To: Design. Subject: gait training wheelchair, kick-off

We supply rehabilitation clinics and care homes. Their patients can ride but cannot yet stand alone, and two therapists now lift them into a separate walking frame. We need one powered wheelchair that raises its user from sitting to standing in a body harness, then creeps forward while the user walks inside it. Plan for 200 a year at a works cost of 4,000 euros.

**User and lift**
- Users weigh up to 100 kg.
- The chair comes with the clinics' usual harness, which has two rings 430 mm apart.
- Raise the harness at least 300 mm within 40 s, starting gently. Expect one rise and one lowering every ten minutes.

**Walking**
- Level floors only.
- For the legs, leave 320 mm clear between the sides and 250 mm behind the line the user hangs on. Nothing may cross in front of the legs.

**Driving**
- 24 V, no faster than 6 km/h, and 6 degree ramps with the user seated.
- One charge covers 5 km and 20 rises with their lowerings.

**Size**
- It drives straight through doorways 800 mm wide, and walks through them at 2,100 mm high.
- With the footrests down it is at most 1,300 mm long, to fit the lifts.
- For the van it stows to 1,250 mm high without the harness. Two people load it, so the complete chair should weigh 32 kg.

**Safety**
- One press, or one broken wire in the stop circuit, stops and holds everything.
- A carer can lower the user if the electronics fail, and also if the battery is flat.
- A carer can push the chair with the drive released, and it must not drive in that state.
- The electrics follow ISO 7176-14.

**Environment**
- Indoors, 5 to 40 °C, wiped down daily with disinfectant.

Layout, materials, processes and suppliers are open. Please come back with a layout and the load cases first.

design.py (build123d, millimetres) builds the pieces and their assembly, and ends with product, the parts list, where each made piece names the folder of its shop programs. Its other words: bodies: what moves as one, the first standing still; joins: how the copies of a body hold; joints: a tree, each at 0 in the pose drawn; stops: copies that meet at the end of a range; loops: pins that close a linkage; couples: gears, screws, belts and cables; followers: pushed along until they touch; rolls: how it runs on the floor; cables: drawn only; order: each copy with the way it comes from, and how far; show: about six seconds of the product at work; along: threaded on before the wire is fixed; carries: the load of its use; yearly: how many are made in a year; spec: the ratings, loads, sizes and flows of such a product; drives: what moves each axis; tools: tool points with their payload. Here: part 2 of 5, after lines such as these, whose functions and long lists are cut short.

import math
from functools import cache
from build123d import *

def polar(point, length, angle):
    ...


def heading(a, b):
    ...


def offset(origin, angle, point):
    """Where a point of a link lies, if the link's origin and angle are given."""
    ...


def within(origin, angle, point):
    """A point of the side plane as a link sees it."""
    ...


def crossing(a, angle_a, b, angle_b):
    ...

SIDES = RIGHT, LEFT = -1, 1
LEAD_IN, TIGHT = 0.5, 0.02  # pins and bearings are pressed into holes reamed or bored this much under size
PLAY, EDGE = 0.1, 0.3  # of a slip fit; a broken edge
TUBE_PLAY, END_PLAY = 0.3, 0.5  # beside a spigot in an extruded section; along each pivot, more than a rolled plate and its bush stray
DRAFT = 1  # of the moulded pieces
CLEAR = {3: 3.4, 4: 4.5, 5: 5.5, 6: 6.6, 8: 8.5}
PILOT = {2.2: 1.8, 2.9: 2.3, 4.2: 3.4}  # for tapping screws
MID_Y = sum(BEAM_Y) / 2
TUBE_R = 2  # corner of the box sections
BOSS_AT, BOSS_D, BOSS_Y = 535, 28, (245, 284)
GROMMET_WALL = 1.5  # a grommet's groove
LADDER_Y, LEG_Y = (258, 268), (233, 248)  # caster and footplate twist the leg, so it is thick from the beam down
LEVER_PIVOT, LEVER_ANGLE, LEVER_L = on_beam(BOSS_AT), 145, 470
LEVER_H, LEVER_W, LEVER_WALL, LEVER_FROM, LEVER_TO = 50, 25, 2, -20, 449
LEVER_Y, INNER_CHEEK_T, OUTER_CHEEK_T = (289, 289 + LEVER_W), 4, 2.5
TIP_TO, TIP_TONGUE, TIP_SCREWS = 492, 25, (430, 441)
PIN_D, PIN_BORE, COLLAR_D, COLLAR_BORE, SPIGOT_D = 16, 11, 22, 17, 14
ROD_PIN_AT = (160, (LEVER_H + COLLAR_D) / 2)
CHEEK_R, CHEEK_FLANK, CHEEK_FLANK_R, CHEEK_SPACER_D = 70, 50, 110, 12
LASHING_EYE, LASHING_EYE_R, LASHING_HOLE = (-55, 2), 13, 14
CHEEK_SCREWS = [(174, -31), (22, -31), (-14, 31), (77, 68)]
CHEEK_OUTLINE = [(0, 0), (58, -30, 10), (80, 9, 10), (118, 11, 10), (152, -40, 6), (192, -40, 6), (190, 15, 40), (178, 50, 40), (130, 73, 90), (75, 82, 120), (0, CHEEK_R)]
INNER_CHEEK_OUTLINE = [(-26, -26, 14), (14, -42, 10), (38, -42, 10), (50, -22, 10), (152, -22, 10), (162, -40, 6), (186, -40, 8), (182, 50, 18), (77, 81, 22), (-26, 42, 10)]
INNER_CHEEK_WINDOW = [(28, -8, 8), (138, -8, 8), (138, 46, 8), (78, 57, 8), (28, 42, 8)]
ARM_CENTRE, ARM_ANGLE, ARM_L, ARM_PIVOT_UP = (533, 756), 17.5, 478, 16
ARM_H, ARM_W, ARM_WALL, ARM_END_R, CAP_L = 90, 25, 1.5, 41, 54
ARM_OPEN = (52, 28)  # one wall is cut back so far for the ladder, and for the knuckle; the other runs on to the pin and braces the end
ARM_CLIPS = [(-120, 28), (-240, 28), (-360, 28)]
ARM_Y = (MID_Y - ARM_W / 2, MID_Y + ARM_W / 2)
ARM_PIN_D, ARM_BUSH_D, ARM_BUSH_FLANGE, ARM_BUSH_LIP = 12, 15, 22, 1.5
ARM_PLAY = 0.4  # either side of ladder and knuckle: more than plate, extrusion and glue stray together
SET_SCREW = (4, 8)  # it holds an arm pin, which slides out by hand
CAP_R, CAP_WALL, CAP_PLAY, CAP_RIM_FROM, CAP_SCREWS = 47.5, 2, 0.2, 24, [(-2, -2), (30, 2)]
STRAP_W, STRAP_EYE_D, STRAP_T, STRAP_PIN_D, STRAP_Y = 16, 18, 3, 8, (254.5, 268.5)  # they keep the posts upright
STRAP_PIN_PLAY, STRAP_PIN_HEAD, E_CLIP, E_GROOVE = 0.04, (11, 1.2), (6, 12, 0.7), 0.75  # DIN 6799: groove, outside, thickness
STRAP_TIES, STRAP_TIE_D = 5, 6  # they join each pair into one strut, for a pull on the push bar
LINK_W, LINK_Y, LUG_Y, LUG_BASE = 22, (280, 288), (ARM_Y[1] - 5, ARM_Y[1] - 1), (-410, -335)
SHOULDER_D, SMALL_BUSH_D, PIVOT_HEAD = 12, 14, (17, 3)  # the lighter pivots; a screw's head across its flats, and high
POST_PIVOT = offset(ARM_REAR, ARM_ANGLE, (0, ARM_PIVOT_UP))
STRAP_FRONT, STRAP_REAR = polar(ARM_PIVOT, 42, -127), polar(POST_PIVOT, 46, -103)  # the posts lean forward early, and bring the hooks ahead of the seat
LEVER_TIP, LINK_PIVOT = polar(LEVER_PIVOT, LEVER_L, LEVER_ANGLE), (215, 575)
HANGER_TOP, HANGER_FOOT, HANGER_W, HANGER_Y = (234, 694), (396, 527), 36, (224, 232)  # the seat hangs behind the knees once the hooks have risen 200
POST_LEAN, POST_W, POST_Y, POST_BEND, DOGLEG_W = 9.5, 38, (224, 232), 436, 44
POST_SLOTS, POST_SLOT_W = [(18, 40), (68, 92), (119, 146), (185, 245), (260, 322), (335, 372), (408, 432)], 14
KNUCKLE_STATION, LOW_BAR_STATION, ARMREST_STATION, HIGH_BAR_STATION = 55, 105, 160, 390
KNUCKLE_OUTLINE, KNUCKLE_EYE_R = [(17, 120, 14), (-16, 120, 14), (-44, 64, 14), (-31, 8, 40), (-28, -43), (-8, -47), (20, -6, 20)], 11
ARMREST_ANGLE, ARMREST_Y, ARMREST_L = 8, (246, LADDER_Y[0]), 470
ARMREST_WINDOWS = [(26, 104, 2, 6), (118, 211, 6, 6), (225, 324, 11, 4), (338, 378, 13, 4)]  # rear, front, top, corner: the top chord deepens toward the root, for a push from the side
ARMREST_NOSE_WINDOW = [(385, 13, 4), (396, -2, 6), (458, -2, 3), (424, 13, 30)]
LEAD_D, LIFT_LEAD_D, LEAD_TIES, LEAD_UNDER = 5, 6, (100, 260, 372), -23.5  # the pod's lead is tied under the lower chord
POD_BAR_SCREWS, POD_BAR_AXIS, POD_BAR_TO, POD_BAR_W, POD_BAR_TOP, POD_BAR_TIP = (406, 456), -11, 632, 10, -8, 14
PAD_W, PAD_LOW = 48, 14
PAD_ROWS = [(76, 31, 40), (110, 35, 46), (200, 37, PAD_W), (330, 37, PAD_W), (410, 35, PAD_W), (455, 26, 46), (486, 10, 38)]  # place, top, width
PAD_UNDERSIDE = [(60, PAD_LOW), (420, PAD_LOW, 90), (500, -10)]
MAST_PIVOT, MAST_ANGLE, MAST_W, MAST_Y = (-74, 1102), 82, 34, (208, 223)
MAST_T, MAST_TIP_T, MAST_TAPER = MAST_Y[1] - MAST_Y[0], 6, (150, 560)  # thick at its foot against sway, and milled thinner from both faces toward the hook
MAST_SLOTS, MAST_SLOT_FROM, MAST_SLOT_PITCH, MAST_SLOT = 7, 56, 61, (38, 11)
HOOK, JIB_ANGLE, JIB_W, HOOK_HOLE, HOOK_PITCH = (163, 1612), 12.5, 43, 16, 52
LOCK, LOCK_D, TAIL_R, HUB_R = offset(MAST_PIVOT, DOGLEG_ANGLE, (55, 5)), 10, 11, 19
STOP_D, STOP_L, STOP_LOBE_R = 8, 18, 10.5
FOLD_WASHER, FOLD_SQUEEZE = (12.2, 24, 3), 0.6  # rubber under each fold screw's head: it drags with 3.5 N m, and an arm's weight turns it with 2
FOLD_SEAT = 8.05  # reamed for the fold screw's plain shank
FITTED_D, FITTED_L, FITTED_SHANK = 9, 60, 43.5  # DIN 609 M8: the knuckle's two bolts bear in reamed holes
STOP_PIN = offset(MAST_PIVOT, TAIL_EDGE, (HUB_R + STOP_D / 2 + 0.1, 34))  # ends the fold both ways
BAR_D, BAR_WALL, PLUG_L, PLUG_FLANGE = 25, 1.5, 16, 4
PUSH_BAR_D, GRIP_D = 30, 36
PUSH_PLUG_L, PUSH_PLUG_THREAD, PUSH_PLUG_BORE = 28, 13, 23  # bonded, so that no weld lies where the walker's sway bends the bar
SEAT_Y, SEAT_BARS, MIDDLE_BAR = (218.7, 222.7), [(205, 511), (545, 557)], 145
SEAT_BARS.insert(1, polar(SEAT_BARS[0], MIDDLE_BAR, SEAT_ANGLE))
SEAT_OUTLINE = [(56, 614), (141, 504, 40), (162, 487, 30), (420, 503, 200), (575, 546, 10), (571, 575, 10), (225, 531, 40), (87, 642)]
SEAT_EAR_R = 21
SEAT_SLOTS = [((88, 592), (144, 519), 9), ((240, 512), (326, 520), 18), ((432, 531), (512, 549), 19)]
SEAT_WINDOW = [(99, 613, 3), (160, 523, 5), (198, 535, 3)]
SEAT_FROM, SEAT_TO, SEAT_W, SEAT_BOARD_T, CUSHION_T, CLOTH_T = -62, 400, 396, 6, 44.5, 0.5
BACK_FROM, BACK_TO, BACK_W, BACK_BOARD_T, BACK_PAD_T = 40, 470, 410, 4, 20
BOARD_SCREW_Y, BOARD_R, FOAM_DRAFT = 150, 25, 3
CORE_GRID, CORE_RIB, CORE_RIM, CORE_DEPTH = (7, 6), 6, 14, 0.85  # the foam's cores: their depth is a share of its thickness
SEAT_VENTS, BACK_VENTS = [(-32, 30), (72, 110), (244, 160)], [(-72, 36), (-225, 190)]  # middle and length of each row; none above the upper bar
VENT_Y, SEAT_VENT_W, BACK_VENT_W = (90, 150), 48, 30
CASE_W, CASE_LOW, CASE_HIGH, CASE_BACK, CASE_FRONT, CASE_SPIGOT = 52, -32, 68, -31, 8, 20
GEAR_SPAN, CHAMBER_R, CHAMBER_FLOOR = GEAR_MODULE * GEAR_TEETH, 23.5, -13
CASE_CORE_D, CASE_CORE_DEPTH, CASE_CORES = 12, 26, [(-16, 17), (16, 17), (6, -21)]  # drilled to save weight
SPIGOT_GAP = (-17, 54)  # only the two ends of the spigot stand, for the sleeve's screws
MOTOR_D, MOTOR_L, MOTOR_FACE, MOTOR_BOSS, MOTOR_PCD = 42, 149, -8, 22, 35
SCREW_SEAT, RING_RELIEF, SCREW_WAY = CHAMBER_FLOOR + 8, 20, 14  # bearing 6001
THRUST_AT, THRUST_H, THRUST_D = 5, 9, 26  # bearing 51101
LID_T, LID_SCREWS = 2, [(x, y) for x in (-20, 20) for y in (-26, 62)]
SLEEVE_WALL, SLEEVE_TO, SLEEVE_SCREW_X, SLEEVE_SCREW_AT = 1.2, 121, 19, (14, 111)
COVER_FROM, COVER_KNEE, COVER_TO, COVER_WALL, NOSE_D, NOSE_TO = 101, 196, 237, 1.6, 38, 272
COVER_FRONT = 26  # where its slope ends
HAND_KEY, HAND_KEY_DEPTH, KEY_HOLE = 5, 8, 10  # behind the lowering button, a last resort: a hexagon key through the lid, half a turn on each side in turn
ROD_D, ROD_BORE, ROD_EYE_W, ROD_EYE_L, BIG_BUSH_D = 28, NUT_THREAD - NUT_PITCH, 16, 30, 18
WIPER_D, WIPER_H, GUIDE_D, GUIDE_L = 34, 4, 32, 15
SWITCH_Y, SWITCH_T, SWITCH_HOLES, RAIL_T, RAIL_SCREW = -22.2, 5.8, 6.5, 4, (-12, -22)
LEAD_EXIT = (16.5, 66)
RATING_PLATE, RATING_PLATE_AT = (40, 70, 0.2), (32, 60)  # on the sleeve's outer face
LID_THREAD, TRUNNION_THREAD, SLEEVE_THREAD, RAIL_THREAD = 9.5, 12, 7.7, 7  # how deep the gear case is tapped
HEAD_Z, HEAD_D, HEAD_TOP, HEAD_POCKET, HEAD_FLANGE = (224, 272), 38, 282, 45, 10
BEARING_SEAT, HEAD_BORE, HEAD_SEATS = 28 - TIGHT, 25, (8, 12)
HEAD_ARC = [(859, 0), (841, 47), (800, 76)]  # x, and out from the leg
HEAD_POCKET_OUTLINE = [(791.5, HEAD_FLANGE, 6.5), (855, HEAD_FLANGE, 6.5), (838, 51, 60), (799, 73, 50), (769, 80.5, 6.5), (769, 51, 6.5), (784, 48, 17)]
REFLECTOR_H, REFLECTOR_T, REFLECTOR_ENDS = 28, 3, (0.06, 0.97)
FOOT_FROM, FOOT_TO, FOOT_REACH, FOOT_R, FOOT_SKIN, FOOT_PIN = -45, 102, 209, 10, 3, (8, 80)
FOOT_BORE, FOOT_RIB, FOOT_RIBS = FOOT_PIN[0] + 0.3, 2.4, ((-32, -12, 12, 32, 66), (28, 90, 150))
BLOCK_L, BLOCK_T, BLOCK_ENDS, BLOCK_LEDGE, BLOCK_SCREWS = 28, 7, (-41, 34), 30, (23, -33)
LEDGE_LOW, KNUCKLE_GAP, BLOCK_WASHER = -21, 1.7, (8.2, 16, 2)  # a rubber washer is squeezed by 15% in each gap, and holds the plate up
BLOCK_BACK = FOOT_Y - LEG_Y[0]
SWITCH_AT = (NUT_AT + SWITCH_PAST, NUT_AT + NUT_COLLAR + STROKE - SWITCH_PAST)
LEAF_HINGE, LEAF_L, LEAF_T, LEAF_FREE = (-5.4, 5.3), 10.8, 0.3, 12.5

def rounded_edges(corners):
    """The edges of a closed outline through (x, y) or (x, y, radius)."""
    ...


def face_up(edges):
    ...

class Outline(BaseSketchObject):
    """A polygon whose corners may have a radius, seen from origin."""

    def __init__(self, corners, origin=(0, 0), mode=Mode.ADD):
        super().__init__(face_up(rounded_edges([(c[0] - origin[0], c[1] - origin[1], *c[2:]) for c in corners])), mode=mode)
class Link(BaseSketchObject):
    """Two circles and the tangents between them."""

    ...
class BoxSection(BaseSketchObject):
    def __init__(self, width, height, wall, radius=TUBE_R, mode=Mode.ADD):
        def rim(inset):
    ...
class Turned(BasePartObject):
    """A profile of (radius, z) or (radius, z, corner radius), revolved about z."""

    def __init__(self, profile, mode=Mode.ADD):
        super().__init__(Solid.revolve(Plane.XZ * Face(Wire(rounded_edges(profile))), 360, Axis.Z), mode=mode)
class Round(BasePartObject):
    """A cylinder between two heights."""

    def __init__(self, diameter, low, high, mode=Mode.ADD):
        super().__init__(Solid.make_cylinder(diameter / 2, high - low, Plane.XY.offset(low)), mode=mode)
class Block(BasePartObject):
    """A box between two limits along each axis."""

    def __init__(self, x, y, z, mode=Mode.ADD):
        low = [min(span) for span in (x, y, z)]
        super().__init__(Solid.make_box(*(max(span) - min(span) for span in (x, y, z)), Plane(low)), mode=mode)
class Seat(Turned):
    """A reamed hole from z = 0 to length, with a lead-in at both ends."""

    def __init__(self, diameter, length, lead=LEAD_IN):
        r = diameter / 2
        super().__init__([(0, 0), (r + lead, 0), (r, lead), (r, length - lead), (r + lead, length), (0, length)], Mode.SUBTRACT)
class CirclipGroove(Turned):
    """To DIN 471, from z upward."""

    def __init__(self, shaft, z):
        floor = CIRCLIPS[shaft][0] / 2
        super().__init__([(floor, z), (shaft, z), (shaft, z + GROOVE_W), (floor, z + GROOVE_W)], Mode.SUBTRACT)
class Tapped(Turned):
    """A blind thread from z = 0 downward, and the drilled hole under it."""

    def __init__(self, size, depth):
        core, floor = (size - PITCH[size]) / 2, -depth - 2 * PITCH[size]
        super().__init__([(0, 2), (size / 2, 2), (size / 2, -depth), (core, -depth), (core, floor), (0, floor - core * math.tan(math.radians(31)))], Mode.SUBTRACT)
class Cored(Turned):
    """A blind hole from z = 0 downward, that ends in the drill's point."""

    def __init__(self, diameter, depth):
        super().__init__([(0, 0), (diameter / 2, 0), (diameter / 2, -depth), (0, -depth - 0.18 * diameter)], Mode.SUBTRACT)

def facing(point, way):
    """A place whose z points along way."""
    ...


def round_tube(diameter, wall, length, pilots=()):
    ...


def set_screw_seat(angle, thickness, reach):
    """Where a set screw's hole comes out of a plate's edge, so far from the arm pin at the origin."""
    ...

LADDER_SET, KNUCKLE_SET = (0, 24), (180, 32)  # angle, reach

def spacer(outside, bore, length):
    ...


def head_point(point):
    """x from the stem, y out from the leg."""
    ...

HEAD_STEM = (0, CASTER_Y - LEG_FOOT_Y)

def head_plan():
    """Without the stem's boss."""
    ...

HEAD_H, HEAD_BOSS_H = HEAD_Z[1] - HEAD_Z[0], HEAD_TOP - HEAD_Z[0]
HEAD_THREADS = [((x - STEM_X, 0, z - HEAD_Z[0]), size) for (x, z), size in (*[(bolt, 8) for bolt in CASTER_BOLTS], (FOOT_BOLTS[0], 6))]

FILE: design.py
def make_caster_head_left():
    r, top, low, high = BEARING_SEAT / 2, HEAD_BOSS_H, HEAD_SEATS[0], HEAD_BOSS_H - HEAD_SEATS[1]
    plan = head_plan()
    with BuildPart() as head:
        extrude(plan, amount=HEAD_H, dir=(0, 0, 1))
        with BuildSketch():
            Outline([head_point(point) for point in HEAD_POCKET_OUTLINE])
        extrude(amount=HEAD_POCKET, mode=Mode.SUBTRACT)
        with Locations(HEAD_STEM):
            Round(HEAD_D, 0, top)
            Turned([
                (0, 0), (r + LEAD_IN, 0), (r, LEAD_IN), (r, low), (HEAD_BORE / 2, low), (HEAD_BORE / 2, high), (r, high), (r, top - LEAD_IN), (r + LEAD_IN, top), (0, top),
            ], Mode.SUBTRACT)  # two bearings 6001
        for point, size in HEAD_THREADS:
            with Locations(facing(point, (0, -1, 0))):
                Hole(size / 2, HEAD_FLANGE + 1)
    return head.part


def make_caster_head_right():
    with BuildPart() as head:
        add(make_caster_head_left().mirror(Plane.XZ))
    return head.part


def make_reflector():
    """Symmetric about its middle height, so that it serves both sides."""
    arc = Edge.make_three_point_arc(*[head_point(point) for point in HEAD_ARC])
    centre, radius = tuple(arc.arc_center)[:2], arc.radius
    first, last = (heading(centre, tuple(arc @ share)) for share in REFLECTOR_ENDS)
    with BuildPart() as lens:
        with BuildSketch(Plane((*centre, 0), x_dir=(*polar((0, 0), 1, first), 0), z_dir=(*polar((0, 0), 1, first - 90), 0))):
            Outline([(radius, -REFLECTOR_H / 2), (radius + REFLECTOR_T, -REFLECTOR_H / 2, 2), (radius + REFLECTOR_T, REFLECTOR_H / 2, 2), (radius, REFLECTOR_H / 2)])
        revolve(axis=Axis((*centre, 0), (0, 0, 1)), revolution_arc=last - first)
    return lens.part


# Footplates: x along the hinge, y inboard
def hinge_block_section():
    """As (y, z): the plate lies on the ledge, and stands up against the top corner."""
    back, face, (low, high) = BLOCK_BACK, BLOCK_BACK + BLOCK_T, BLOCK_ENDS
    knuckle = FOOT_R - 1
    return [
        (back, low), (face, low), (face, LEDGE_LOW, 5.2), (12, LEDGE_LOW, 10), (BLOCK_LEDGE, -FOOT_R - 5, 2), (BLOCK_LEDGE, -FOOT_R), (knuckle, -FOOT_R, 5.2),
        (knuckle, knuckle, knuckle), (face, knuckle, 5.2), (face, high), (back, high),
    ]


def make_hinge_block():
    with BuildPart() as block:
        with BuildSketch(Plane.YZ):
            Outline(hinge_block_section())
        extrude(amount=BLOCK_L / 2, both=True)
        with Locations(facing((-BLOCK_L / 2, 0, 0), (1, 0, 0))):
            Seat(FOOT_PIN[0] - TIGHT, BLOCK_L)
        with Locations(*[facing((0, BLOCK_BACK + BLOCK_T, z), (0, 1, 0)) for z in BLOCK_SCREWS]):
            CounterSinkHole(CLEAR[6] / 2, SUNK_HEAD[6][0] / 2, BLOCK_T, 90)
    return block.part


def foot_plan(inset=0):
    """Two knuckles lie either side of the hinge block."""
    gap, end, rear, front, edge = BLOCK_L / 2 + KNUCKLE_GAP + inset, FOOT_PIN[1] / 2 + 5 - inset, FOOT_FROM + inset, FOOT_TO - inset, inset - FOOT_R
    notch, tip = FOOT_R + 4 + inset, FOOT_REACH - inset
    return [
        (rear, edge), (-gap, edge), (-gap, notch, 1 + inset), (gap, notch, 1 + inset), (gap, edge), (end, edge), (end, 8 + inset, 2 + inset),
        (front, 16 + inset, 26 - inset), (front, tip, 45 - inset), (rear, tip, 22 - inset),
    ]


def footplate_pockets():
    """They lie between the ribs, and open downward."""
    with BuildPart() as pockets:
        with BuildSketch(Plane.XY.offset(-FOOT_R)):
            Outline(foot_plan(FOOT_SKIN))
            with Locations(*[(x, FOOT_REACH / 2) for x in FOOT_RIBS[0]]):
                Rectangle(FOOT_RIB, 2 * FOOT_REACH, mode=Mode.SUBTRACT)
            with Locations(*[(0, y) for y in FOOT_RIBS[1]]):
                Rectangle(2 * FOOT_TO, FOOT_RIB, mode=Mode.SUBTRACT)
        extrude(amount=2 * FOOT_R - FOOT_SKIN, taper=DRAFT / 2)
        with BuildSketch(Plane.YZ):
            inner = FOOT_R - FOOT_SKIN
            Outline([(-inner, -FOOT_R), (FOOT_REACH, -FOOT_R), (FOOT_REACH, inner), (0.5 - inner, inner, inner)])
        extrude(amount=FOOT_TO, both=True, mode=Mode.INTERSECT)
    return pockets.part


def footplate_moulding():
    pockets = footplate_pockets()
    with BuildPart() as plate:
        with BuildSketch() as parting:
            Outline(foot_plan())
        extrude(amount=FOOT_R, taper=DRAFT)
        extrude(parting.sketch, amount=FOOT_R, dir=(0, 0, -1), taper=DRAFT)
        with BuildSketch(Plane.YZ):
            Outline([(-FOOT_R, -FOOT_R, FOOT_R), (60, -FOOT_R), (FOOT_REACH + 1, -2), (FOOT_REACH + 1, FOOT_R), (-FOOT_R, FOOT_R, FOOT_R)])
        extrude(amount=FOOT_TO + 1, both=True, mode=Mode.INTERSECT)
        add(pockets, mode=Mode.SUBTRACT)
        with BuildSketch(Plane.XY.offset(FOOT_R)):
            with Locations(*[((FOOT_FROM + FOOT_TO) / 2, 50 + 22 * i) for i in range(7)]):
                SlotOverall(104, 4)  # tread
        extrude(amount=-0.6, mode=Mode.SUBTRACT)
    return plate.part


def make_footplate_right():
    with BuildPart() as plate:
        add(footplate_moulding())
        with Locations(facing((0, 0, 0), (1, 0, 0))):
            Hole(FOOT_BORE / 2)
    return plate.part


def make_footplate_left():
    with BuildPart() as plate:
        add(make_footplate_right().mirror(Plane.XZ))
    return plate.part


# Lift lever: x from its pivot toward its tip, y below it
def make_lever_tube():
    with BuildPart() as tube:
        with BuildSketch(Plane.YZ.offset(LEVER_FROM)):
            with Locations((0, LEVER_W / 2)):
                BoxSection(LEVER_H, LEVER_W, LEVER_WALL)
        extrude(amount=LEVER_TO - LEVER_FROM)
        Hole(COLLAR_D / 2)
        with Locations(*[facing((x, LEVER_H / 2, LEVER_W / 2), (0, 1, 0)) for x in TIP_SCREWS]):
            Hole(CLEAR[5] / 2, LEVER_H / 2)
    return tube.part


TIP_SHOULDER, TIP_SKIN, TIP_THREAD = LEVER_TO - LEVER_L, LEVER_WALL + TUBE_PLAY, 10
TIP_TONGUE_SECTION = [(y, z, 2) for y, z in ((TIP_SKIN + TUBE_PLAY - LEVER_H / 2, TIP_SKIN), (LEVER_H / 2 - LEVER_WALL, TIP_SKIN), (LEVER_H / 2 - LEVER_WALL, LEVER_W - TIP_SKIN), (TIP_SKIN + TUBE_PLAY - LEVER_H / 2, LEVER_W - TIP_SKIN))]
TIP_OUTLINE = [(TIP_SHOULDER, -LEVER_H / 2), (TIP_TO - LEVER_L, 3 - LEVER_H / 2, 6), (TIP_TO - LEVER_L, LEVER_H / 2 - 3, 6), (TIP_SHOULDER, LEVER_H / 2)]
TIP_POCKET, TIP_POCKET_AT, TIP_POCKET_DEPTH = (27, 15, 6.5), -5.5, TIP_TONGUE + 11
TIP_CORE_D, TIP_CORE_AT, TIP_CORE_DEPTH = 12, -12.5, 60  # drilled on from the pocket, past the pivot's thread


def make_lever_tip():
    """From the link's pivot; its tongue lies in the tube, drawn against the wall that its screws pass."""
    heel = TIP_SHOULDER - TIP_TONGUE
    with BuildPart() as tip:
        with BuildSketch():
            Outline(TIP_OUTLINE)
        extrude(amount=LEVER_W)
        with BuildSketch(Plane.YZ.offset(heel)):
            Outline(TIP_TONGUE_SECTION)
        extrude(amount=TIP_TONGUE)
        chamfer(tip.edges().group_by(Axis.X)[0], LEAD_IN)
        with BuildSketch(Plane.YZ.offset(heel)):
            with Locations((TIP_POCKET_AT, LEVER_W / 2)):
                RectangleRounded(*TIP_POCKET)
        extrude(amount=TIP_POCKET_DEPTH, mode=Mode.SUBTRACT)
        with Locations(facing((heel, TIP_CORE_AT, LEVER_W / 2), (-1, 0, 0))):
            Cored(TIP_CORE_D, TIP_CORE_DEPTH)
        Hole(8 / 2)
        with Locations(*[facing((x - LEVER_L, LEVER_H / 2 - LEVER_WALL, LEVER_W / 2), (0, 1, 0)) for x in TIP_SCREWS]):
            Tapped(5, TIP_THREAD)
    return tip.part


def make_outer_cheek():
    with BuildPart() as cheek:
        with BuildSketch():
            Circle(CHEEK_R)
            with Locations((CHEEK_FLANK_R - CHEEK_FLANK, 0)):
                Circle(CHEEK_FLANK_R, mode=Mode.INTERSECT)
            Outline(CHEEK_OUTLINE)
            with Locations(*CHEEK_SCREWS):
                Circle(CLEAR[6] / 2, mode=Mode.SUBTRACT)
        extrude(amount=OUTER_CHEEK_T)
        with Locations(ROD_PIN_AT):
            Seat(SPIGOT_D, OUTER_CHEEK_T, EDGE)
    return cheek.part


def make_inner_cheek():
    with BuildPart() as cheek:
        with BuildSketch():
            Outline(INNER_CHEEK_OUTLINE)
            Link((0, 0), 20, LASHING_EYE, LASHING_EYE_R)
            with Locations(LASHING_EYE):
                Circle(LASHING_HOLE / 2, mode=Mode.SUBTRACT)
            Outline(INNER_CHEEK_WINDOW, mode=Mode.SUBTRACT)
            with Locations(*CHEEK_SCREWS):
                Circle(6 / 2, mode=Mode.SUBTRACT)
        extrude(amount=INNER_CHEEK_T)
        with Locations((0, 0), ROD_PIN_AT):
            Seat(PIN_D, INNER_CHEEK_T, EDGE)
    return cheek.part


CHEEK_SPACER = (CHEEK_SPACER_D, CLEAR[6], LEVER_W)


def make_cheek_spacer():
    return spacer(*CHEEK_SPACER)


COLLAR_FLOOR, COLLAR_WAIST, COLLAR_LAND = 6, 17, 4  # the lever pin's collar is bored; the rod pin's bears on the tube's side walls, and is waisted between them
COLLAR_ACROSS, COLLAR_CORNERS = COLLAR_D - 0.04, 30  # the rod pin's collar is square, and lies with a flat on the tube


def pin_profile(grip, spigot):
    """The collar lies between the cheeks, from z = 0 down; the neck is pressed into the inner cheek, and the journal points to +z."""
    r, tight, collar, tip = PIN_D / 2 - 0.015, PIN_D / 2 + 0.015, (COLLAR_CORNERS if spigot else COLLAR_ACROSS) / 2, grip + 3
    stub, end = SPIGOT_D / 2 - 0.01, -LEVER_W - spigot
    back = [(stub - LEAD_IN, end), (stub, end + LEAD_IN), (stub, -LEVER_W)] if spigot else []
    return [
        (0, end), *back, (collar - LEAD_IN, -LEVER_W), (collar, LEAD_IN - LEVER_W), (collar, 0), (tight, 0), (tight, INNER_CHEEK_T - EDGE), (r, INNER_CHEEK_T),
        (r, tip - LEAD_IN), (r - LEAD_IN, tip), (0, tip),
    ]


def collar_pin(grip, spigot):
    with BuildPart() as pin:
        Turned(pin_profile(grip, spigot))
        CirclipGroove(PIN_D, grip)
        Hole(PIN_BORE / 2)
        if spigot:
            Turned([(COLLAR_D, -COLLAR_LAND), (COLLAR_WAIST / 2, -COLLAR_LAND), (COLLAR_WAIST / 2, COLLAR_LAND - LEVER_W), (COLLAR_D, COLLAR_LAND - LEVER_W)], Mode.SUBTRACT)
            with BuildSketch():
                Circle(COLLAR_CORNERS)
                Rectangle(COLLAR_ACROSS, COLLAR_ACROSS, mode=Mode.SUBTRACT)
            extrude(amount=-LEVER_W, mode=Mode.SUBTRACT)
        else:
            Turned([(0, -LEVER_W), (COLLAR_BORE / 2, -LEVER_W), (COLLAR_BORE / 2, -COLLAR_FLOOR), (0, 0.18 * COLLAR_BORE - COLLAR_FLOOR)], Mode.SUBTRACT)
    return pin.part


PIN_PLAY = END_PLAY + 2 * PLAY  # the inner cheek's powder coat takes some of it
LEVER_PIN_GRIP, ROD_PIN_GRIP = LEVER_Y[0] - BOSS_Y[0] + 1 + PIN_PLAY, LEVER_Y[0] - MID_Y + ROD_EYE_W / 2 + PIN_PLAY


def make_lever_pin():
    return collar_pin(LEVER_PIN_GRIP, 0)


def make_rod_pin():
    return collar_pin(ROD_PIN_GRIP, OUTER_CHEEK_T)


ROD_SPACER = (COLLAR_D, PIN_D + 0.2, LEVER_Y[0] - INNER_CHEEK_T - MID_Y - ROD_EYE_W / 2 - 1)


def make_rod_spacer():
    return spacer(*ROD_SPACER)


def plain_link(length, width, thickness, slot):
    """Bushed at its origin, tapped M8 at its far end."""
    with BuildPart() as link:
        with BuildSketch():
            Link((0, 0), width / 2, (length, 0), width / 2)
            Link((30, 0), slot / 2, (length - 30, 0), slot / 2, Mode.SUBTRACT)
            with Locations((length, 0)):
                Circle(8 / 2, mode=Mode.SUBTRACT)
        extrude(amount=thickness)
        Seat(SMALL_BUSH_D, thickness)
    return link.part


def make_lift_link():
    return plain_link(math.dist(LEVER_TIP, LINK_PIVOT), LINK_W, LINK_Y[1] - LINK_Y[0], 12)


LINK_SPACER = (20, SHOULDER_D + 0.2, LINK_Y[0] - LUG_Y[1] - 1)


def make_link_spacer():
    return spacer(*LINK_SPACER)


def make_seat_hanger():
    return plain_link(math.dist(HANGER_TOP, HANGER_FOOT), HANGER_W, HANGER_Y[1] - HANGER_Y[0], 26)


# Pivot screws: the journal's end seats on the tapped plate, and the head stands clear of the bush
PIVOT_SCREWS = {  # journal, fitted shank, thread, head across its flats
    "pivot": (9 + END_PLAY, 0, 10, PIVOT_HEAD[0]),
    "seat": (7 + END_PLAY, 0, 8, PIVOT_HEAD[0]),
    "lug": (LINK_Y[0] - LUG_Y[1] + 6 + END_PLAY, 0, 8, PIVOT_HEAD[0]),
    "fold": (9 + FOLD_WASHER[2] - FOLD_SQUEEZE, MAST_T, 12, FOLD_WASHER[1]),
}
THREAD_RELIEF = (6.4, 2)


def pivot_profile(journal, shank, thread):
    """From the tip to the head's underside, which is z = 0."""
    r, tip, (relief, width) = SHOULDER_D / 2 - 0.02, -journal - shank - thread, THREAD_RELIEF
    neck = [(4, -journal)] if shank else [(4, -journal - width), (relief / 2, -journal - width), (relief / 2, -journal)]
    return [(3.2, tip), (4, tip + 0.8), *neck, (r - EDGE, -journal), (r, EDGE - journal), (r, 0)]


def pivot_screw(journal, shank, thread, across):
    profile = pivot_profile(journal, shank, thread)
    with BuildPart() as screw:
        with BuildSketch():
            RegularPolygon(across / 2, 6, major_radius=False)
        extrude(amount=PIVOT_HEAD[1])
        Turned([(0, profile[0][1]), *profile, (0, 0)])
    return screw.part


def make_pivot_screw():
    return pivot_screw(*PIVOT_SCREWS["pivot"])


def make_seat_pivot_screw():
    return pivot_screw(*PIVOT_SCREWS["seat"])


def make_lug_pivot_screw():
    return pivot_screw(*PIVOT_SCREWS["lug"])


def make_fold_screw():
    return pivot_screw(*PIVOT_SCREWS["fold"])


# Lift arm: from the centre of its front end
ARM_PINS = [(0, ARM_PIVOT_UP), (-ARM_L, ARM_PIVOT_UP)]
ARM_CAP_SCREWS = CAP_SCREWS + [(-ARM_L - x, -y) for x, y in CAP_SCREWS]
ARM_ACCESS = within(ARM_CENTRE, ARM_ANGLE, STRAP_REAR)  # the straps' rear pin goes in here
ACCESS_D = STRAP_PIN_HEAD[0] + 1


def arm_end(opening):
    """What the mill leaves of an end: one wall runs on to the middle of the rounding."""
    r = ARM_END_R
    return [(-5, ARM_H), (-5, r, 5), (r, r, r), (r, -r, r), (-opening, -r, 5), (-opening, -ARM_H)]


def make_lift_arm():
    with BuildPart() as arm:
        with BuildSketch(Plane.YZ.offset(ARM_END_R + 1)):
            with Locations((0, ARM_W / 2)):
                BoxSection(ARM_H, ARM_W, ARM_WALL)
        extrude(amount=-ARM_L - 2 * ARM_END_R - 2)
        with BuildSketch():
            Outline(arm_end(ARM_OPEN[0]) + [(-ARM_L - x, -y, *radius) for x, y, *radius in arm_end(ARM_OPEN[1])])
        extrude(amount=ARM_W, mode=Mode.INTERSECT)
        for points, size in ((ARM_PINS, ARM_BUSH_D), (ARM_CAP_SCREWS, PILOT[2.9]), ([ARM_ACCESS], ACCESS_D)):
            with Locations(*points):
                Hole(size / 2)
        with Locations(*ARM_CLIPS):
            Hole(PILOT[2.9] / 2, ARM_W / 2)
    return arm.part


def make_arm_lug():
    eye = within(ARM_CENTRE, ARM_ANGLE, LINK_PIVOT)
    with BuildPart() as lug:
        with BuildSketch():
            Outline([(LUG_BASE[0], -ARM_H / 2), (LUG_BASE[0], -ARM_H / 2 - 6, 4), (eye[0] - 5, eye[1] - 15, 15), (eye[0] + 14, eye[1] - 15, 14), (LUG_BASE[1], -ARM_H / 2)], eye)
        extrude(amount=LUG_Y[1] - LUG_Y[0])
        Seat(SMALL_BUSH_D, LUG_Y[1] - LUG_Y[0])
    return lug.part


ARM_BUSH_GAP = LADDER_Y[0] - ARM_Y[0] - ARM_WALL - ARM_PLAY


ARM_BUSH_BORE = ARM_PIN_D + 0.05


def arm_bush_profile():
    """It drops into the wall from inside, and is bonded by its spigot and its lip."""
    spigot, flange, neck = ARM_BUSH_D / 2 - 0.015, ARM_BUSH_FLANGE / 2, ARM_BUSH_D / 2 + 0.5
    return [
        (0, -ARM_BUSH_GAP), (neck - EDGE, -ARM_BUSH_GAP), (neck, EDGE - ARM_BUSH_GAP), (neck, -ARM_BUSH_LIP), (flange, -ARM_BUSH_LIP), (flange, 0),
        (spigot, 0), (spigot, ARM_WALL - EDGE), (spigot - EDGE, ARM_WALL), (0, ARM_WALL),
    ]


def make_arm_bush():
    with BuildPart() as bush:
        Turned(arm_bush_profile())
        with Locations((0, 0, -ARM_BUSH_GAP)):
            Seat(ARM_BUSH_BORE, ARM_BUSH_GAP + ARM_WALL, EDGE)
    return bush.part


CAP_SEAM, CAP_FACE = PLAY, ARM_W / 2 + CAP_PLAY + CAP_WALL


def arm_cap_hull():
    with BuildPart() as hull:
        with BuildSketch(Plane.XY.offset(CAP_SEAM)):
            Outline([(-CAP_L, CAP_R), (-CAP_L, -CAP_R), (CAP_R, -CAP_R, CAP_R), (CAP_R, CAP_R, CAP_R)])
        extrude(amount=CAP_FACE - CAP_SEAM, taper=DRAFT)
        fillet([edge for edge in hull.edges().group_by(Axis.Z)[-1] if edge.center().X > 2 - CAP_L], 1.2)
    return hull.part


def make_arm_cap_right():
    """One of two half shells that meet in the arm's middle plane, z = 0."""
    inner = CAP_R - CAP_WALL
    with BuildPart() as cap:
        add(arm_cap_hull())
        with BuildSketch(Plane.XY.offset(CAP_SEAM)):
            rim_end = polar((0, 0), inner, CAP_RIM_FROM)
            with BuildLine():
                RadiusArc(rim_end, (0, inner), -inner)
                Polyline((0, inner), (-ARM_H, inner), (-ARM_H, -ARM_H), (ARM_H, -ARM_H), polar((0, 0), ARM_H, CAP_RIM_FROM), rim_end)
            make_face()
        extrude(amount=CAP_FACE - CAP_WALL - CAP_SEAM, dir=(0, 0, 1), taper=DRAFT, mode=Mode.SUBTRACT)
        with Locations(*CAP_SCREWS):
            Hole(CLEAR[3] / 2)
    return cap.part


def make_arm_cap_left():
    with BuildPart() as cap:
        add(make_arm_cap_right().mirror(Plane.XY))
    return cap.part


STRAP_L, STRAP_ANGLE = math.dist(STRAP_FRONT, STRAP_REAR), heading(STRAP_FRONT, STRAP_REAR)
STRAP_TIE_AT = [STRAP_L * (i + 1) / (STRAP_TIES + 1) for i in range(STRAP_TIES)]


def make_strap():
    with BuildPart() as strap:
        with BuildSketch():
            with Locations((0, 0), (STRAP_L, 0)):
                Circle(STRAP_EYE_D / 2)
            Rectangle(STRAP_L, STRAP_W, align=(Align.MIN, Align.CENTER))
        extrude(amount=STRAP_T)
        with Locations((0, 0), (STRAP_L, 0)):
            Seat(STRAP_PIN_D, STRAP_T, EDGE)
        with Locations(*[(x, 0) for x in STRAP_TIE_AT]):
            Seat(STRAP_TIE_D - TIGHT, STRAP_T, EDGE)
    return strap.part


STRAP_PIN_GRIP = STRAP_Y[1] + STRAP_T - STRAP_Y[0] + END_PLAY


def strap_pin_profile():
    """From the tip to the head, whose underside is z = 0."""
    r, (head, high), tip = (STRAP_PIN_D - STRAP_PIN_PLAY) / 2, STRAP_PIN_HEAD, -STRAP_PIN_GRIP - E_GROOVE - 1.2
    return [(0, tip), (r - EDGE, tip), (r, tip + EDGE), (r, 0), (head / 2, 0), (head / 2, high), (0, high)]


def make_strap_pin():
    """It turns in its bush and in both straps, between its head and a clip."""
    with BuildPart() as pin:
        Turned(strap_pin_profile())
        Turned([(E_CLIP[0] / 2, -STRAP_PIN_GRIP - E_GROOVE), (STRAP_PIN_D, -STRAP_PIN_GRIP - E_GROOVE), (STRAP_PIN_D, -STRAP_PIN_GRIP), (E_CLIP[0] / 2, -STRAP_PIN_GRIP)], Mode.SUBTRACT)
    return pin.part


# Posts: y up the post from its pivot
def on_post(station):
    return offset(POST_PIVOT, POST_LEAN, (0, station))


def make_knuckle():
    thickness, eye = LADDER_Y[1] - LADDER_Y[0], within(POST_PIVOT, POST_LEAN, STRAP_REAR)
    with BuildPart() as knuckle:
        with BuildSketch():
            Outline(KNUCKLE_OUTLINE)
            with Locations(eye):
                Circle(KNUCKLE_EYE_R)
            Link((-16, 28), 6, (-24, 64), 10, Mode.SUBTRACT)
            Link((-9, 85), 8, (2, 80), 9, Mode.SUBTRACT)
            Link((5, 24), 6, (3, 35), 6, Mode.SUBTRACT)
            Link((-12, -22), 7, (-6, -21), 7, Mode.SUBTRACT)
        extrude(amount=thickness)
        Seat(ARM_PIN_D, thickness)
        with Locations(set_screw_seat(KNUCKLE_SET[0], thickness, KNUCKLE_SET[1])):
            Hole(SET_SCREW[0] / 2, KNUCKLE_SET[1])
        with Locations(eye):
            Seat(STRAP_PIN_D + 2, thickness)
        with Locations((0, KNUCKLE_STATION), (0, LOW_BAR_STATION)):
            Seat(FITTED_D, thickness)
    return knuckle.part

def make_back_post():
    def seen(point):
        return within(POST_PIVOT, POST_LEAN, point)

    thickness = POST_Y[1] - POST_Y[0]
    with BuildPart() as post:
        with BuildSketch():
            Link((0, 0), POST_W / 2, (0, POST_BEND), POST_W / 2)
            Link((0, POST_BEND), DOGLEG_W / 2, seen(MAST_PIVOT), DOGLEG_W / 2)
            with Locations(seen(STOP_PIN)):
                Circle(STOP_LOBE_R)
            for low, high in POST_SLOTS:
                with Locations((0, (low + high) / 2)):
                    SlotOverall(high - low, POST_SLOT_W, rotation=90, mode=Mode.SUBTRACT)
            with Locations(*[(0, station) for station in (ARMREST_STATION, HIGH_BAR_STATION)]):
                Circle(CLEAR[8] / 2, mode=Mode.SUBTRACT)
            Circle(8 / 2, mode=Mode.SUBTRACT)
        extrude(amount=thickness)
        for point, size in ((MAST_PIVOT, SMALL_BUSH_D), (LOCK, LOCK_D), (STOP_PIN, STOP_D - TIGHT), (on_post(KNUCKLE_STATION), FITTED_D), (on_post(LOW_BAR_STATION), FITTED_D)):
            with Locations(seen(point)):
                Seat(size, thickness)
    return post.part


POST_SPACER = (18, FITTED_D + PLAY, ARMREST_Y[0] - POST_Y[1])


def make_post_spacer():
    return spacer(*POST_SPACER)


ARMREST_ROOT = on_post(ARMREST_STATION)
ARMREST_TOP = [(0, 21), (424, 21, 90), (ARMREST_L, 2, 4)]


def make_armrest():
    bolts = [within(ARMREST_ROOT, ARMREST_ANGLE, on_post(station)) for station in (LOW_BAR_STATION, KNUCKLE_STATION)]
    thickness = ARMREST_Y[1] - ARMREST_Y[0]
    with BuildPart() as truss:
        with BuildSketch():
            Circle(21)
            Outline([*ARMREST_TOP, (ARMREST_L, -21, 5), (34, -21, 16), (bolts[0][0] + 12, bolts[0][1]), (0, -21)])
            Link((0, 0), 15, bolts[1], 12)
            for rear, front, top, corner in ARMREST_WINDOWS:
                lean = 0.7 * (9 - top)
                Outline([(rear + lean, top, corner), (rear + 16, -13, corner), (front + 16, -13, corner), (front + lean, top, corner)], mode=Mode.SUBTRACT)
            Outline(ARMREST_NOSE_WINDOW, mode=Mode.SUBTRACT)
            Circle(CLEAR[8] / 2, mode=Mode.SUBTRACT)
            with Locations(tuple((a + b) / 2 for a, b in zip(*bolts))):
                SlotOverall(24, 10, rotation=heading(*bolts), mode=Mode.SUBTRACT)
            with Locations(*[(x, POD_BAR_AXIS) for x in POD_BAR_SCREWS]):  # the pod goes on either side
                Circle(6 / 2, mode=Mode.SUBTRACT)
        extrude(amount=thickness)
        with Locations(*bolts):
            Seat(FITTED_D, thickness)
    return truss.part


def pad_crown():
    """The pad's top and flanks, drawn on below its underside."""
    sections = []
    for x, top, width in PAD_ROWS:
        foot = width / 2 + (top + 30) * math.tan(math.radians(FOAM_DRAFT))
        lean = {PAD_ROWS[0][0]: 20, PAD_ROWS[-1][0]: -20}.get(x, 0)
        outline = face_up(rounded_edges([(-foot, -30 - top), (foot, -30 - top), (width / 2 - 1, 0, 12), (1 - width / 2, 0, 12)]))
        sections.append((Pos(x, top, 0) * Rot(0, 0, -lean / 4) * Rot(0, 90, 0) * outline).outer_wire())
    return Solid.make_loft(sections)


def pad_underside():
    """All that lies under the pad, with the groove for the armrest's top chord."""
    half = (ARMREST_Y[1] - ARMREST_Y[0]) / 2
    with BuildPart() as under:
        with BuildSketch():
            Outline([*PAD_UNDERSIDE, (PAD_UNDERSIDE[-1][0], -80), (PAD_UNDERSIDE[0][0], -80)])
        extrude(amount=PAD_W, both=True)
        with BuildSketch():
            Outline([(PAD_UNDERSIDE[0][0], ARMREST_TOP[0][1]), *ARMREST_TOP[1:], (ARMREST_L, -21), (PAD_UNDERSIDE[0][0], -21)])
        extrude(amount=half, both=True)
    return under.part


def make_armrest_pad():
    with BuildPart() as pad:
        add(pad_crown())
        add(pad_underside(), mode=Mode.SUBTRACT)
    return pad.part


def overhead_arm_blank():
    """x runs up the mast from its pivot."""
    def seen(point):
        return within(MAST_PIVOT, MAST_ANGLE, point)

    def edge(side):
        return (0, side * MAST_W / 2), offset(seen(HOOK), jib, (0, side * JIB_W / 2))

    jib = JIB_ANGLE - MAST_ANGLE
    (rear, top), (front, under) = edge(1), edge(-1)
    with BuildPart() as mast:
        with BuildSketch():
            Outline([rear, front, (*crossing(front, 0, under, jib), 22), under, top, (*crossing(rear, 0, top, jib), 22)])
            with Locations(seen(HOOK)):
                Circle(JIB_W / 2)
            Link((0, 0), HUB_R, seen(LOCK), TAIL_R)
            with Locations(*[(MAST_SLOT_FROM + i * MAST_SLOT_PITCH, 0) for i in range(MAST_SLOTS)]):
                SlotOverall(*MAST_SLOT, mode=Mode.SUBTRACT)
            with Locations(*[polar(seen(HOOK), -i * HOOK_PITCH, jib) for i in range(3)]):
                Circle(HOOK_HOLE / 2, mode=Mode.SUBTRACT)
        extrude(amount=MAST_T)
        Seat(FOLD_SEAT, MAST_T, EDGE)
        with Locations(seen(LOCK)):
            Seat(LOCK_D + PLAY, MAST_T, EDGE)
    return mast.part


def mast_taper(x):
    """How much is milled off each face, so far up the mast."""
    return (MAST_T - MAST_TIP_T) / 2 * (x - MAST_TAPER[0]) / (MAST_TAPER[1] - MAST_TAPER[0])


def make_overhead_arm():
    start, end = MAST_TAPER[0], MAST_TAPER[1] + JIB_W
    with BuildPart() as mast:
        add(overhead_arm_blank())
        with BuildSketch(Plane.XZ):
            for face, way in ((0, 1), (MAST_T, -1)):
                Outline([(start, face), (end, face), (end, face + way * mast_taper(end))])
        extrude(amount=end, both=True, mode=Mode.SUBTRACT)
    return mast.part


def make_push_bar():
    return round_tube(PUSH_BAR_D, BAR_WALL, 2 * (MAST_Y[0] - PLUG_FLANGE))


PUSH_PLUG_R = PUSH_BAR_D / 2 - BAR_WALL - 0.15  # the glue's gap
PUSH_PLUG_PROFILE = [
    (0, -PUSH_PLUG_L), (PUSH_PLUG_R - LEAD_IN, -PUSH_PLUG_L), (PUSH_PLUG_R, LEAD_IN - PUSH_PLUG_L), (PUSH_PLUG_R, -PLUG_FLANGE), (PUSH_BAR_D / 2, -PLUG_FLANGE), (PUSH_BAR_D / 2, 0), (0, 0),
]
PUSH_PLUG_HOLLOW = PUSH_PLUG_L - PUSH_PLUG_THREAD - 0.18 * (PUSH_PLUG_BORE - 8)


def make_push_bar_plug():
    floor = PUSH_PLUG_HOLLOW - PUSH_PLUG_L
    with BuildPart() as plug:
        Turned(PUSH_PLUG_PROFILE)
        Turned([(0, -PUSH_PLUG_L), (PUSH_PLUG_BORE / 2, -PUSH_PLUG_L), (PUSH_PLUG_BORE / 2, floor), (0, floor + 0.18 * PUSH_PLUG_BORE)], Mode.SUBTRACT)
        Hole(8 / 2)
    return plug.part


def make_back_bar():
    return round_tube(BAR_D, BAR_WALL, 2 * (POST_Y[0] - PLUG_FLANGE), (-BOARD_SCREW_Y, BOARD_SCREW_Y))


def make_seat_bar():
    return round_tube(BAR_D, BAR_WALL, 2 * (SEAT_Y[0] - PLUG_FLANGE), (-BOARD_SCREW_Y, BOARD_SCREW_Y))


PLUG_R = BAR_D / 2 - BAR_WALL - 0.2  # clears the tube as it is drawn
PLUG_NOSE, PLUG_SPIGOT = 16, 4  # across the thread's boss; how far it fills the tube
PLUG_PROFILE = [(0, -PLUG_L), (PLUG_NOSE / 2 - 1, -PLUG_L), (PLUG_NOSE / 2, -PLUG_FLANGE - PLUG_SPIGOT - 2), (PLUG_R, -PLUG_FLANGE - PLUG_SPIGOT), (PLUG_R, -PLUG_FLANGE), (BAR_D / 2, -PLUG_FLANGE), (BAR_D / 2, 0), (0, 0)]


def make_bar_plug():
    with BuildPart() as plug:
        Turned(PLUG_PROFILE)
        Hole(8 / 2)
    return plug.part


def make_push_grip():
    r, half = GRIP_D / 2, MAST_Y[0] - 8
    with BuildPart() as grip:
        Turned([(PUSH_BAR_D / 2, -half), (r, -half, 2), (r, half, 2), (PUSH_BAR_D / 2, half)])
    return grip.part


# Seat and back
def make_seat_plate():
    def seen(point):
        return within(POST_PIVOT, 0, point)

    thickness = SEAT_Y[1] - SEAT_Y[0]
    with BuildPart() as plate:
        with BuildSketch():
            Circle(SEAT_EAR_R)
            Outline(SEAT_OUTLINE, POST_PIVOT)
            Outline(SEAT_WINDOW, POST_PIVOT, Mode.SUBTRACT)
            for rear, front, width in SEAT_SLOTS:
                Link(seen(rear), width / 2, seen(front), width / 2, Mode.SUBTRACT)
            with Locations(*[seen(bar) for bar in SEAT_BARS]):
                Circle(CLEAR[8] / 2, mode=Mode.SUBTRACT)
        extrude(amount=thickness)
        with Locations((0, 0), seen(HANGER_FOOT)):
            Seat(SMALL_BUSH_D, thickness)
    return plate.part


SEAT_SCREWS = [(math.dist(SEAT_BARS[0], bar), side * BOARD_SCREW_Y) for bar in SEAT_BARS for side in SIDES]
BACK_SCREWS = [(-station, side * BOARD_SCREW_Y) for station in (LOW_BAR_STATION, HIGH_BAR_STATION) for side in SIDES]
SEAT_PLAN, BACK_PLAN = (SEAT_FROM, SEAT_TO, SEAT_W), (-BACK_TO, -BACK_FROM, BACK_W)


def plan(rear, front, width, out=0, radius=BOARD_R):
    return [(x, y * (width / 2 + out), radius + out) for x, y in ((rear - out, -1), (front + out, -1), (front + out, 1), (rear - out, 1))]


def board(size, thickness, screws, vents, vent_width):
    """The face grain runs along x, from bar to bar."""
    with BuildPart() as panel:
        with BuildSketch():
            Outline(plan(*size))
            with Locations(*screws):
                Circle(CLEAR[4] / 2, mode=Mode.SUBTRACT)
            for x, length in vents:
                with Locations(*[(x, side * y) for y in VENT_Y for side in SIDES]):
                    RectangleRounded(length, vent_width, 12, mode=Mode.SUBTRACT)
        extrude(amount=thickness)
    return panel.part


def make_seat_board():
    return board(SEAT_PLAN, SEAT_BOARD_T, SEAT_SCREWS, SEAT_VENTS, SEAT_VENT_W)


def make_back_board():
    return board(BACK_PLAN, BACK_BOARD_T, BACK_SCREWS, BACK_VENTS, BACK_VENT_W)


def cushion_crown(size, thickness, edge):
    with BuildPart() as crown:
        with BuildSketch():
            Outline(plan(*size))
        extrude(amount=thickness, taper=FOAM_DRAFT)
        fillet(crown.edges().group_by(Axis.Z)[-1], edge)
    return crown.part


def cushion_cores(size, thickness, screws):
    """Hollows from below: over the screw heads, and cores that make the foam give."""
    rear, front, width = size
    pitch = [(span - 2 * CORE_RIM + CORE_RIB) / count for span, count in zip((front - rear, width), CORE_GRID)]
    with BuildPart() as cores:
        with BuildSketch():
            with Locations(((rear + front) / 2, 0)):
                with GridLocations(*pitch, *CORE_GRID):
                    RectangleRounded(pitch[0] - CORE_RIB, pitch[1] - CORE_RIB, 12)
        extrude(amount=CORE_DEPTH * thickness, taper=FOAM_DRAFT)
        with Locations(*screws):
            Turned([(0, 0), (6, 0), (5, 4), (0, 4)])
    return cores.part


def cushion(size, thickness, edge, screws):
    with BuildPart() as foam:
        add(cushion_crown(size, thickness, edge))
        add(cushion_cores(size, thickness, screws), mode=Mode.SUBTRACT)
    return foam.part


SEAT_FOAM, BACK_FOAM = (SEAT_PLAN, CUSHION_T, 6, SEAT_SCREWS), (BACK_PLAN, BACK_PAD_T, 14, BACK_SCREWS)


def make_seat_cushion():
    return cushion(*SEAT_FOAM)


def make_seat_cover():
    """The top panel of a boxed cover; the seam's allowance, turned inside, is left off"""
    with BuildPart() as panel:
        with BuildSketch():
            Outline(plan(*SEAT_PLAN, CLOTH_T))
        extrude(amount=CLOTH_T)
    return panel.part


BAND_H, BAND_SEAM = SEAT_BOARD_T + CUSHION_T, 0.2


def make_seat_band():
    """The cover's side, from the board's underside; its ends are sewn together at the back."""
    with BuildPart() as band:
        with BuildSketch():
            Outline(plan(*SEAT_PLAN, CLOTH_T))
            Outline(plan(*SEAT_PLAN), mode=Mode.SUBTRACT)
            with Locations((SEAT_FROM, 0)):
                Rectangle(4 * CLOTH_T, BAND_SEAM, mode=Mode.SUBTRACT)
        extrude(amount=BAND_H)
    return band.part


def make_back_pad():
    return cushion(*BACK_FOAM)


# Actuator
CASE_H, CASE_MID = CASE_HIGH - CASE_LOW, (CASE_HIGH + CASE_LOW) / 2
MOTOR_SCREWS = [polar((0, GEAR_SPAN), MOTOR_PCD / 2, 45 + 90 * i) for i in range(4)]
SPIGOT_INSET, THRUST_POCKET, MOTOR_POCKET, MOTOR_PILOT = SLEEVE_WALL + TUBE_PLAY, THRUST_D + 0.3, MOTOR_D + 1, MOTOR_BOSS + PLAY


def sleeve_screws(z, inset=0):
    return [facing((x * SLEEVE_SCREW_X, y - way * inset, z), (0, way, 0)) for y, way in ((CASE_LOW, -1), (CASE_HIGH, 1)) for x in (-1, 1)]


def case_outline(inset=0, radius=TUBE_R):
    return [(x * (CASE_W / 2 - inset), y + way * inset, radius) for x, y, way in ((-1, CASE_LOW, 1), (1, CASE_LOW, 1), (1, CASE_HIGH, -1), (-1, CASE_HIGH, -1))]


def make_gear_case():
    r, seat = BEARING_SEAT / 2, SCREW_SEAT
    with BuildPart() as case:
        with BuildSketch(Plane.XY.offset(CASE_BACK)):
            Outline(case_outline())
        extrude(amount=CASE_FRONT - CASE_BACK)
        with BuildSketch(Plane.XY.offset(CASE_FRONT)):
            Outline(case_outline(SPIGOT_INSET))
        extrude(amount=CASE_SPIGOT - CASE_FRONT)
        chamfer(case.edges().group_by(Axis.Z)[-1], LEAD_IN)
        Block((-CASE_W, CASE_W), SPIGOT_GAP, (CASE_FRONT, CASE_SPIGOT), Mode.SUBTRACT)
        with BuildSketch(Plane.XY.offset(CASE_BACK)):
            Link((0, 0), CHAMBER_R, (0, GEAR_SPAN), CHAMBER_R)
        extrude(amount=CHAMBER_FLOOR - CASE_BACK, mode=Mode.SUBTRACT)
        Turned([
            (0, CHAMBER_FLOOR), (r + LEAD_IN, CHAMBER_FLOOR), (r, CHAMBER_FLOOR + LEAD_IN), (r, seat), (RING_RELIEF / 2, seat), (RING_RELIEF / 2, seat + 0.5), (SCREW_WAY / 2, seat + 0.5),
            (SCREW_WAY / 2, THRUST_AT), (THRUST_POCKET / 2, THRUST_AT), (THRUST_POCKET / 2, CASE_SPIGOT), (0, CASE_SPIGOT),
        ], Mode.SUBTRACT)
        with Locations((0, GEAR_SPAN)):
            Hole(MOTOR_PILOT / 2)
            Round(MOTOR_POCKET, MOTOR_FACE, CASE_SPIGOT, Mode.SUBTRACT)
        with Locations(*[facing((*screw, CHAMBER_FLOOR), (0, 0, -1)) for screw in MOTOR_SCREWS]):
            CounterSinkHole(CLEAR[4] / 2, SUNK_HEAD[4][0] / 2, MOTOR_FACE - CHAMBER_FLOOR, 90)
        with Locations(*[facing((*screw, CASE_BACK), (0, 0, -1)) for screw in LID_SCREWS]):
            Tapped(4, LID_THREAD)
        with Locations(*[facing((x * CASE_W / 2, 0, 0), (x, 0, 0)) for x in (-1, 1)]):
            Tapped(8, TRUNNION_THREAD)
        with Locations(*sleeve_screws(SLEEVE_SCREW_AT[0], SPIGOT_INSET)):
            Tapped(4, SLEEVE_THREAD)
        with Locations((*RAIL_SCREW, CASE_SPIGOT)):
            Tapped(3, RAIL_THREAD)
        with Locations(*[(*core, CASE_SPIGOT) for core in CASE_CORES]):
            Cored(CASE_CORE_D, CASE_CORE_DEPTH)
    return case.part


def make_gear_lid():
    with BuildPart() as lid:
        with BuildSketch():
            Outline(case_outline())
            with Locations(*LID_SCREWS):
                Circle(CLEAR[4] / 2, mode=Mode.SUBTRACT)
            Circle(KEY_HOLE / 2, mode=Mode.SUBTRACT)
        extrude(amount=LID_T)
    return lid.part


def make_key_plug():
    r = KEY_HOLE / 2
    with BuildPart() as plug:
        Turned([(0, 1.2), (r + 2, 1.2, 1), (r + 2, 0), (r, 0), (r, -LID_T), (r + 0.6, -LID_T), (r, -LID_T - 0.5), (r - 1.5, -LID_T - 0.5), (r - 1.5, 0), (0, 0)])
    return plug.part


def make_actuator_sleeve():
    with BuildPart() as sleeve:
        with BuildSketch(Plane.XY.offset(CASE_FRONT)):
            with Locations((0, CASE_MID)):
                BoxSection(CASE_W, CASE_H, SLEEVE_WALL)
        extrude(amount=SLEEVE_TO - CASE_FRONT)
        for z, size in zip(SLEEVE_SCREW_AT, (CLEAR[4], PILOT[2.9])):
            with Locations(*sleeve_screws(z)):
                Hole(size / 2, 2 * SLEEVE_WALL)
        with Locations(facing((LEAD_EXIT[0], CASE_LOW, LEAD_EXIT[1]), (0, -1, 0))):
            Hole(LIFT_LEAD_D / 2 + GROMMET_WALL, 2 * SLEEVE_WALL)
    return sleeve.part


def make_rating_plate():
    with BuildPart() as label:
        with BuildSketch():
            RectangleRounded(*RATING_PLATE[:2], 3)
        extrude(amount=RATING_PLATE[2])
    return label.part


RAIL_X, RAIL_Y, RAIL_TO = (-SWITCH_T / 2 - RAIL_T, -SWITCH_T / 2), (-27, -18), COVER_TO - 2


SKIRT_PLAY, COVER_INSET = 0.3, 0.2
SKIRT_INSET, GUIDE_AT = -SKIRT_PLAY - COVER_WALL, NOSE_TO - WIPER_H - GUIDE_L


def cover_lean(z):
    """How far the draft has drawn the cover's walls in, from the screws of its skirt."""
    return (z - SLEEVE_SCREW_AT[1]) * math.tan(math.radians(DRAFT))


def cover_section(z, inset, radius):
    front = COVER_FRONT + CASE_HIGH * (z <= COVER_KNEE)
    return Pos(0, 0, z) * face_up(rounded_edges([(x, min(y, front - inset), r) for x, y, r in case_outline(inset + cover_lean(z), radius)]))


def cover_hollow():
    """The skirt fits over the sleeve, and stops on its end."""
    nose, guide = NOSE_D / 2 - COVER_WALL, GUIDE_AT
    with BuildPart() as hollow:
        loft([cover_section(z, -SKIRT_PLAY, TUBE_R) for z in (COVER_FROM, SLEEVE_TO)], ruled=True)
        loft([cover_section(z, COVER_INSET + COVER_WALL, 4) for z in (SLEEVE_TO, COVER_KNEE, COVER_TO - COVER_WALL)], ruled=True)
        Turned([(0, COVER_KNEE), (nose + 0.8, COVER_KNEE), (nose - 0.4, guide - 2, 0.8), (ROD_D / 2 + 0.6, guide - 2), (ROD_D / 2 + 0.6, guide), (0, guide)])
    return hollow.part


def cover_moulding():
    skirt, body, end = SKIRT_INSET, COVER_INSET, COVER_TO - COVER_WALL
    rows = [(COVER_FROM, skirt, 4), (SLEEVE_TO + 1, skirt, 4), (SLEEVE_TO + 3.5, body, 6), (COVER_KNEE, body, 6), (COVER_TO, body, 6)]
    with BuildPart() as cover:
        loft([cover_section(*row) for row in rows], ruled=True)
        Turned([(0, COVER_TO), (NOSE_D / 2 + 2, COVER_TO), (NOSE_D / 2 + 0.4, COVER_TO + 2), (NOSE_D / 2, NOSE_TO, 0.8), (0, NOSE_TO)])
        add(cover_hollow(), mode=Mode.SUBTRACT)
        Round(WIPER_D, NOSE_TO - WIPER_H, NOSE_TO, Mode.SUBTRACT)
        Turned([(0, GUIDE_AT), (GUIDE_D / 2 + 0.15, GUIDE_AT), (GUIDE_D / 2 + 0.35, NOSE_TO), (0, NOSE_TO)], Mode.SUBTRACT)  # the wiper shuts the rod's guide in
        Block((RAIL_X[0] - 1.4, RAIL_X[1] + 1.4), (RAIL_Y[0] - 1.4, RAIL_Y[1]), (end - 3, end))  # holds the switch rail's end
        Block((RAIL_X[0] - 0.2, RAIL_X[1] + 0.2), (RAIL_Y[0] - 0.2, RAIL_Y[1]), (end - 3, end), Mode.SUBTRACT)
    return cover.part


def make_actuator_cover():
    with BuildPart() as cover:
        add(cover_moulding())
        with Locations(*sleeve_screws(SLEEVE_SCREW_AT[1], SKIRT_INSET)):
            Hole(CLEAR[3] / 2, 2 * COVER_WALL)
    return cover.part


def make_rod_guide():
    return spacer(GUIDE_D, ROD_D + PLAY, GUIDE_L)


def make_rod_wiper():
    with BuildPart() as wiper:
        Turned([(WIPER_D / 2, 0), (WIPER_D / 2, WIPER_H), (ROD_D / 2 + 1.5, WIPER_H), (ROD_D / 2 + 0.6, WIPER_H + 2), (ROD_D / 2, WIPER_H + 2), (ROD_D / 2 + 0.8, 0)])
    return wiper.part


def switch_screws(x):
    return [facing((x, SWITCH_Y, z + way * SWITCH_HOLES / 2), (1, 0, 0)) for z in SWITCH_AT for way in (-1, 1)]


def make_switch_rail():
    with BuildPart() as rail:
        Block(RAIL_X, RAIL_Y, (CASE_SPIGOT, RAIL_TO))
        Block((RAIL_SCREW[0] - 4, RAIL_X[0]), RAIL_Y, (CASE_SPIGOT, CASE_SPIGOT + 4))
        with Locations(RAIL_SCREW):
            Hole(CLEAR[3] / 2)
        with Locations(*switch_screws(RAIL_X[1])):
            Hole(PILOT[2.2] / 2, RAIL_T)
    return rail.part


def make_limit_switch():
    with BuildPart() as switch:
        with BuildSketch():
            with Locations((0, 1.75)):
                Rectangle(12.8, 6.5)
            with Locations((-SWITCH_HOLES / 2, 0), (SWITCH_HOLES / 2, 0)):
                Circle(1.15, mode=Mode.SUBTRACT)
        extrude(amount=SWITCH_T / 2, both=True)
        for side in SIDES:  # the ears of the leaf's hinge
            Block((LEAF_HINGE[0] - 0.6, LEAF_HINGE[0] + 0.6), (5, LEAF_HINGE[1] + 0.3), (side * 1.65, side * 2.4))
        with Locations(*[(x, -3.25) for x in (-5.08, 0, 5.08)]):
            Box(0.5, 3.5, 1.2)
    return switch.part


def make_switch_leaf():
    with BuildPart() as leaf:
        Block((-0.4, LEAF_L), (-LEAF_T / 2, LEAF_T / 2), (-1.6, 1.6))
    return leaf.part
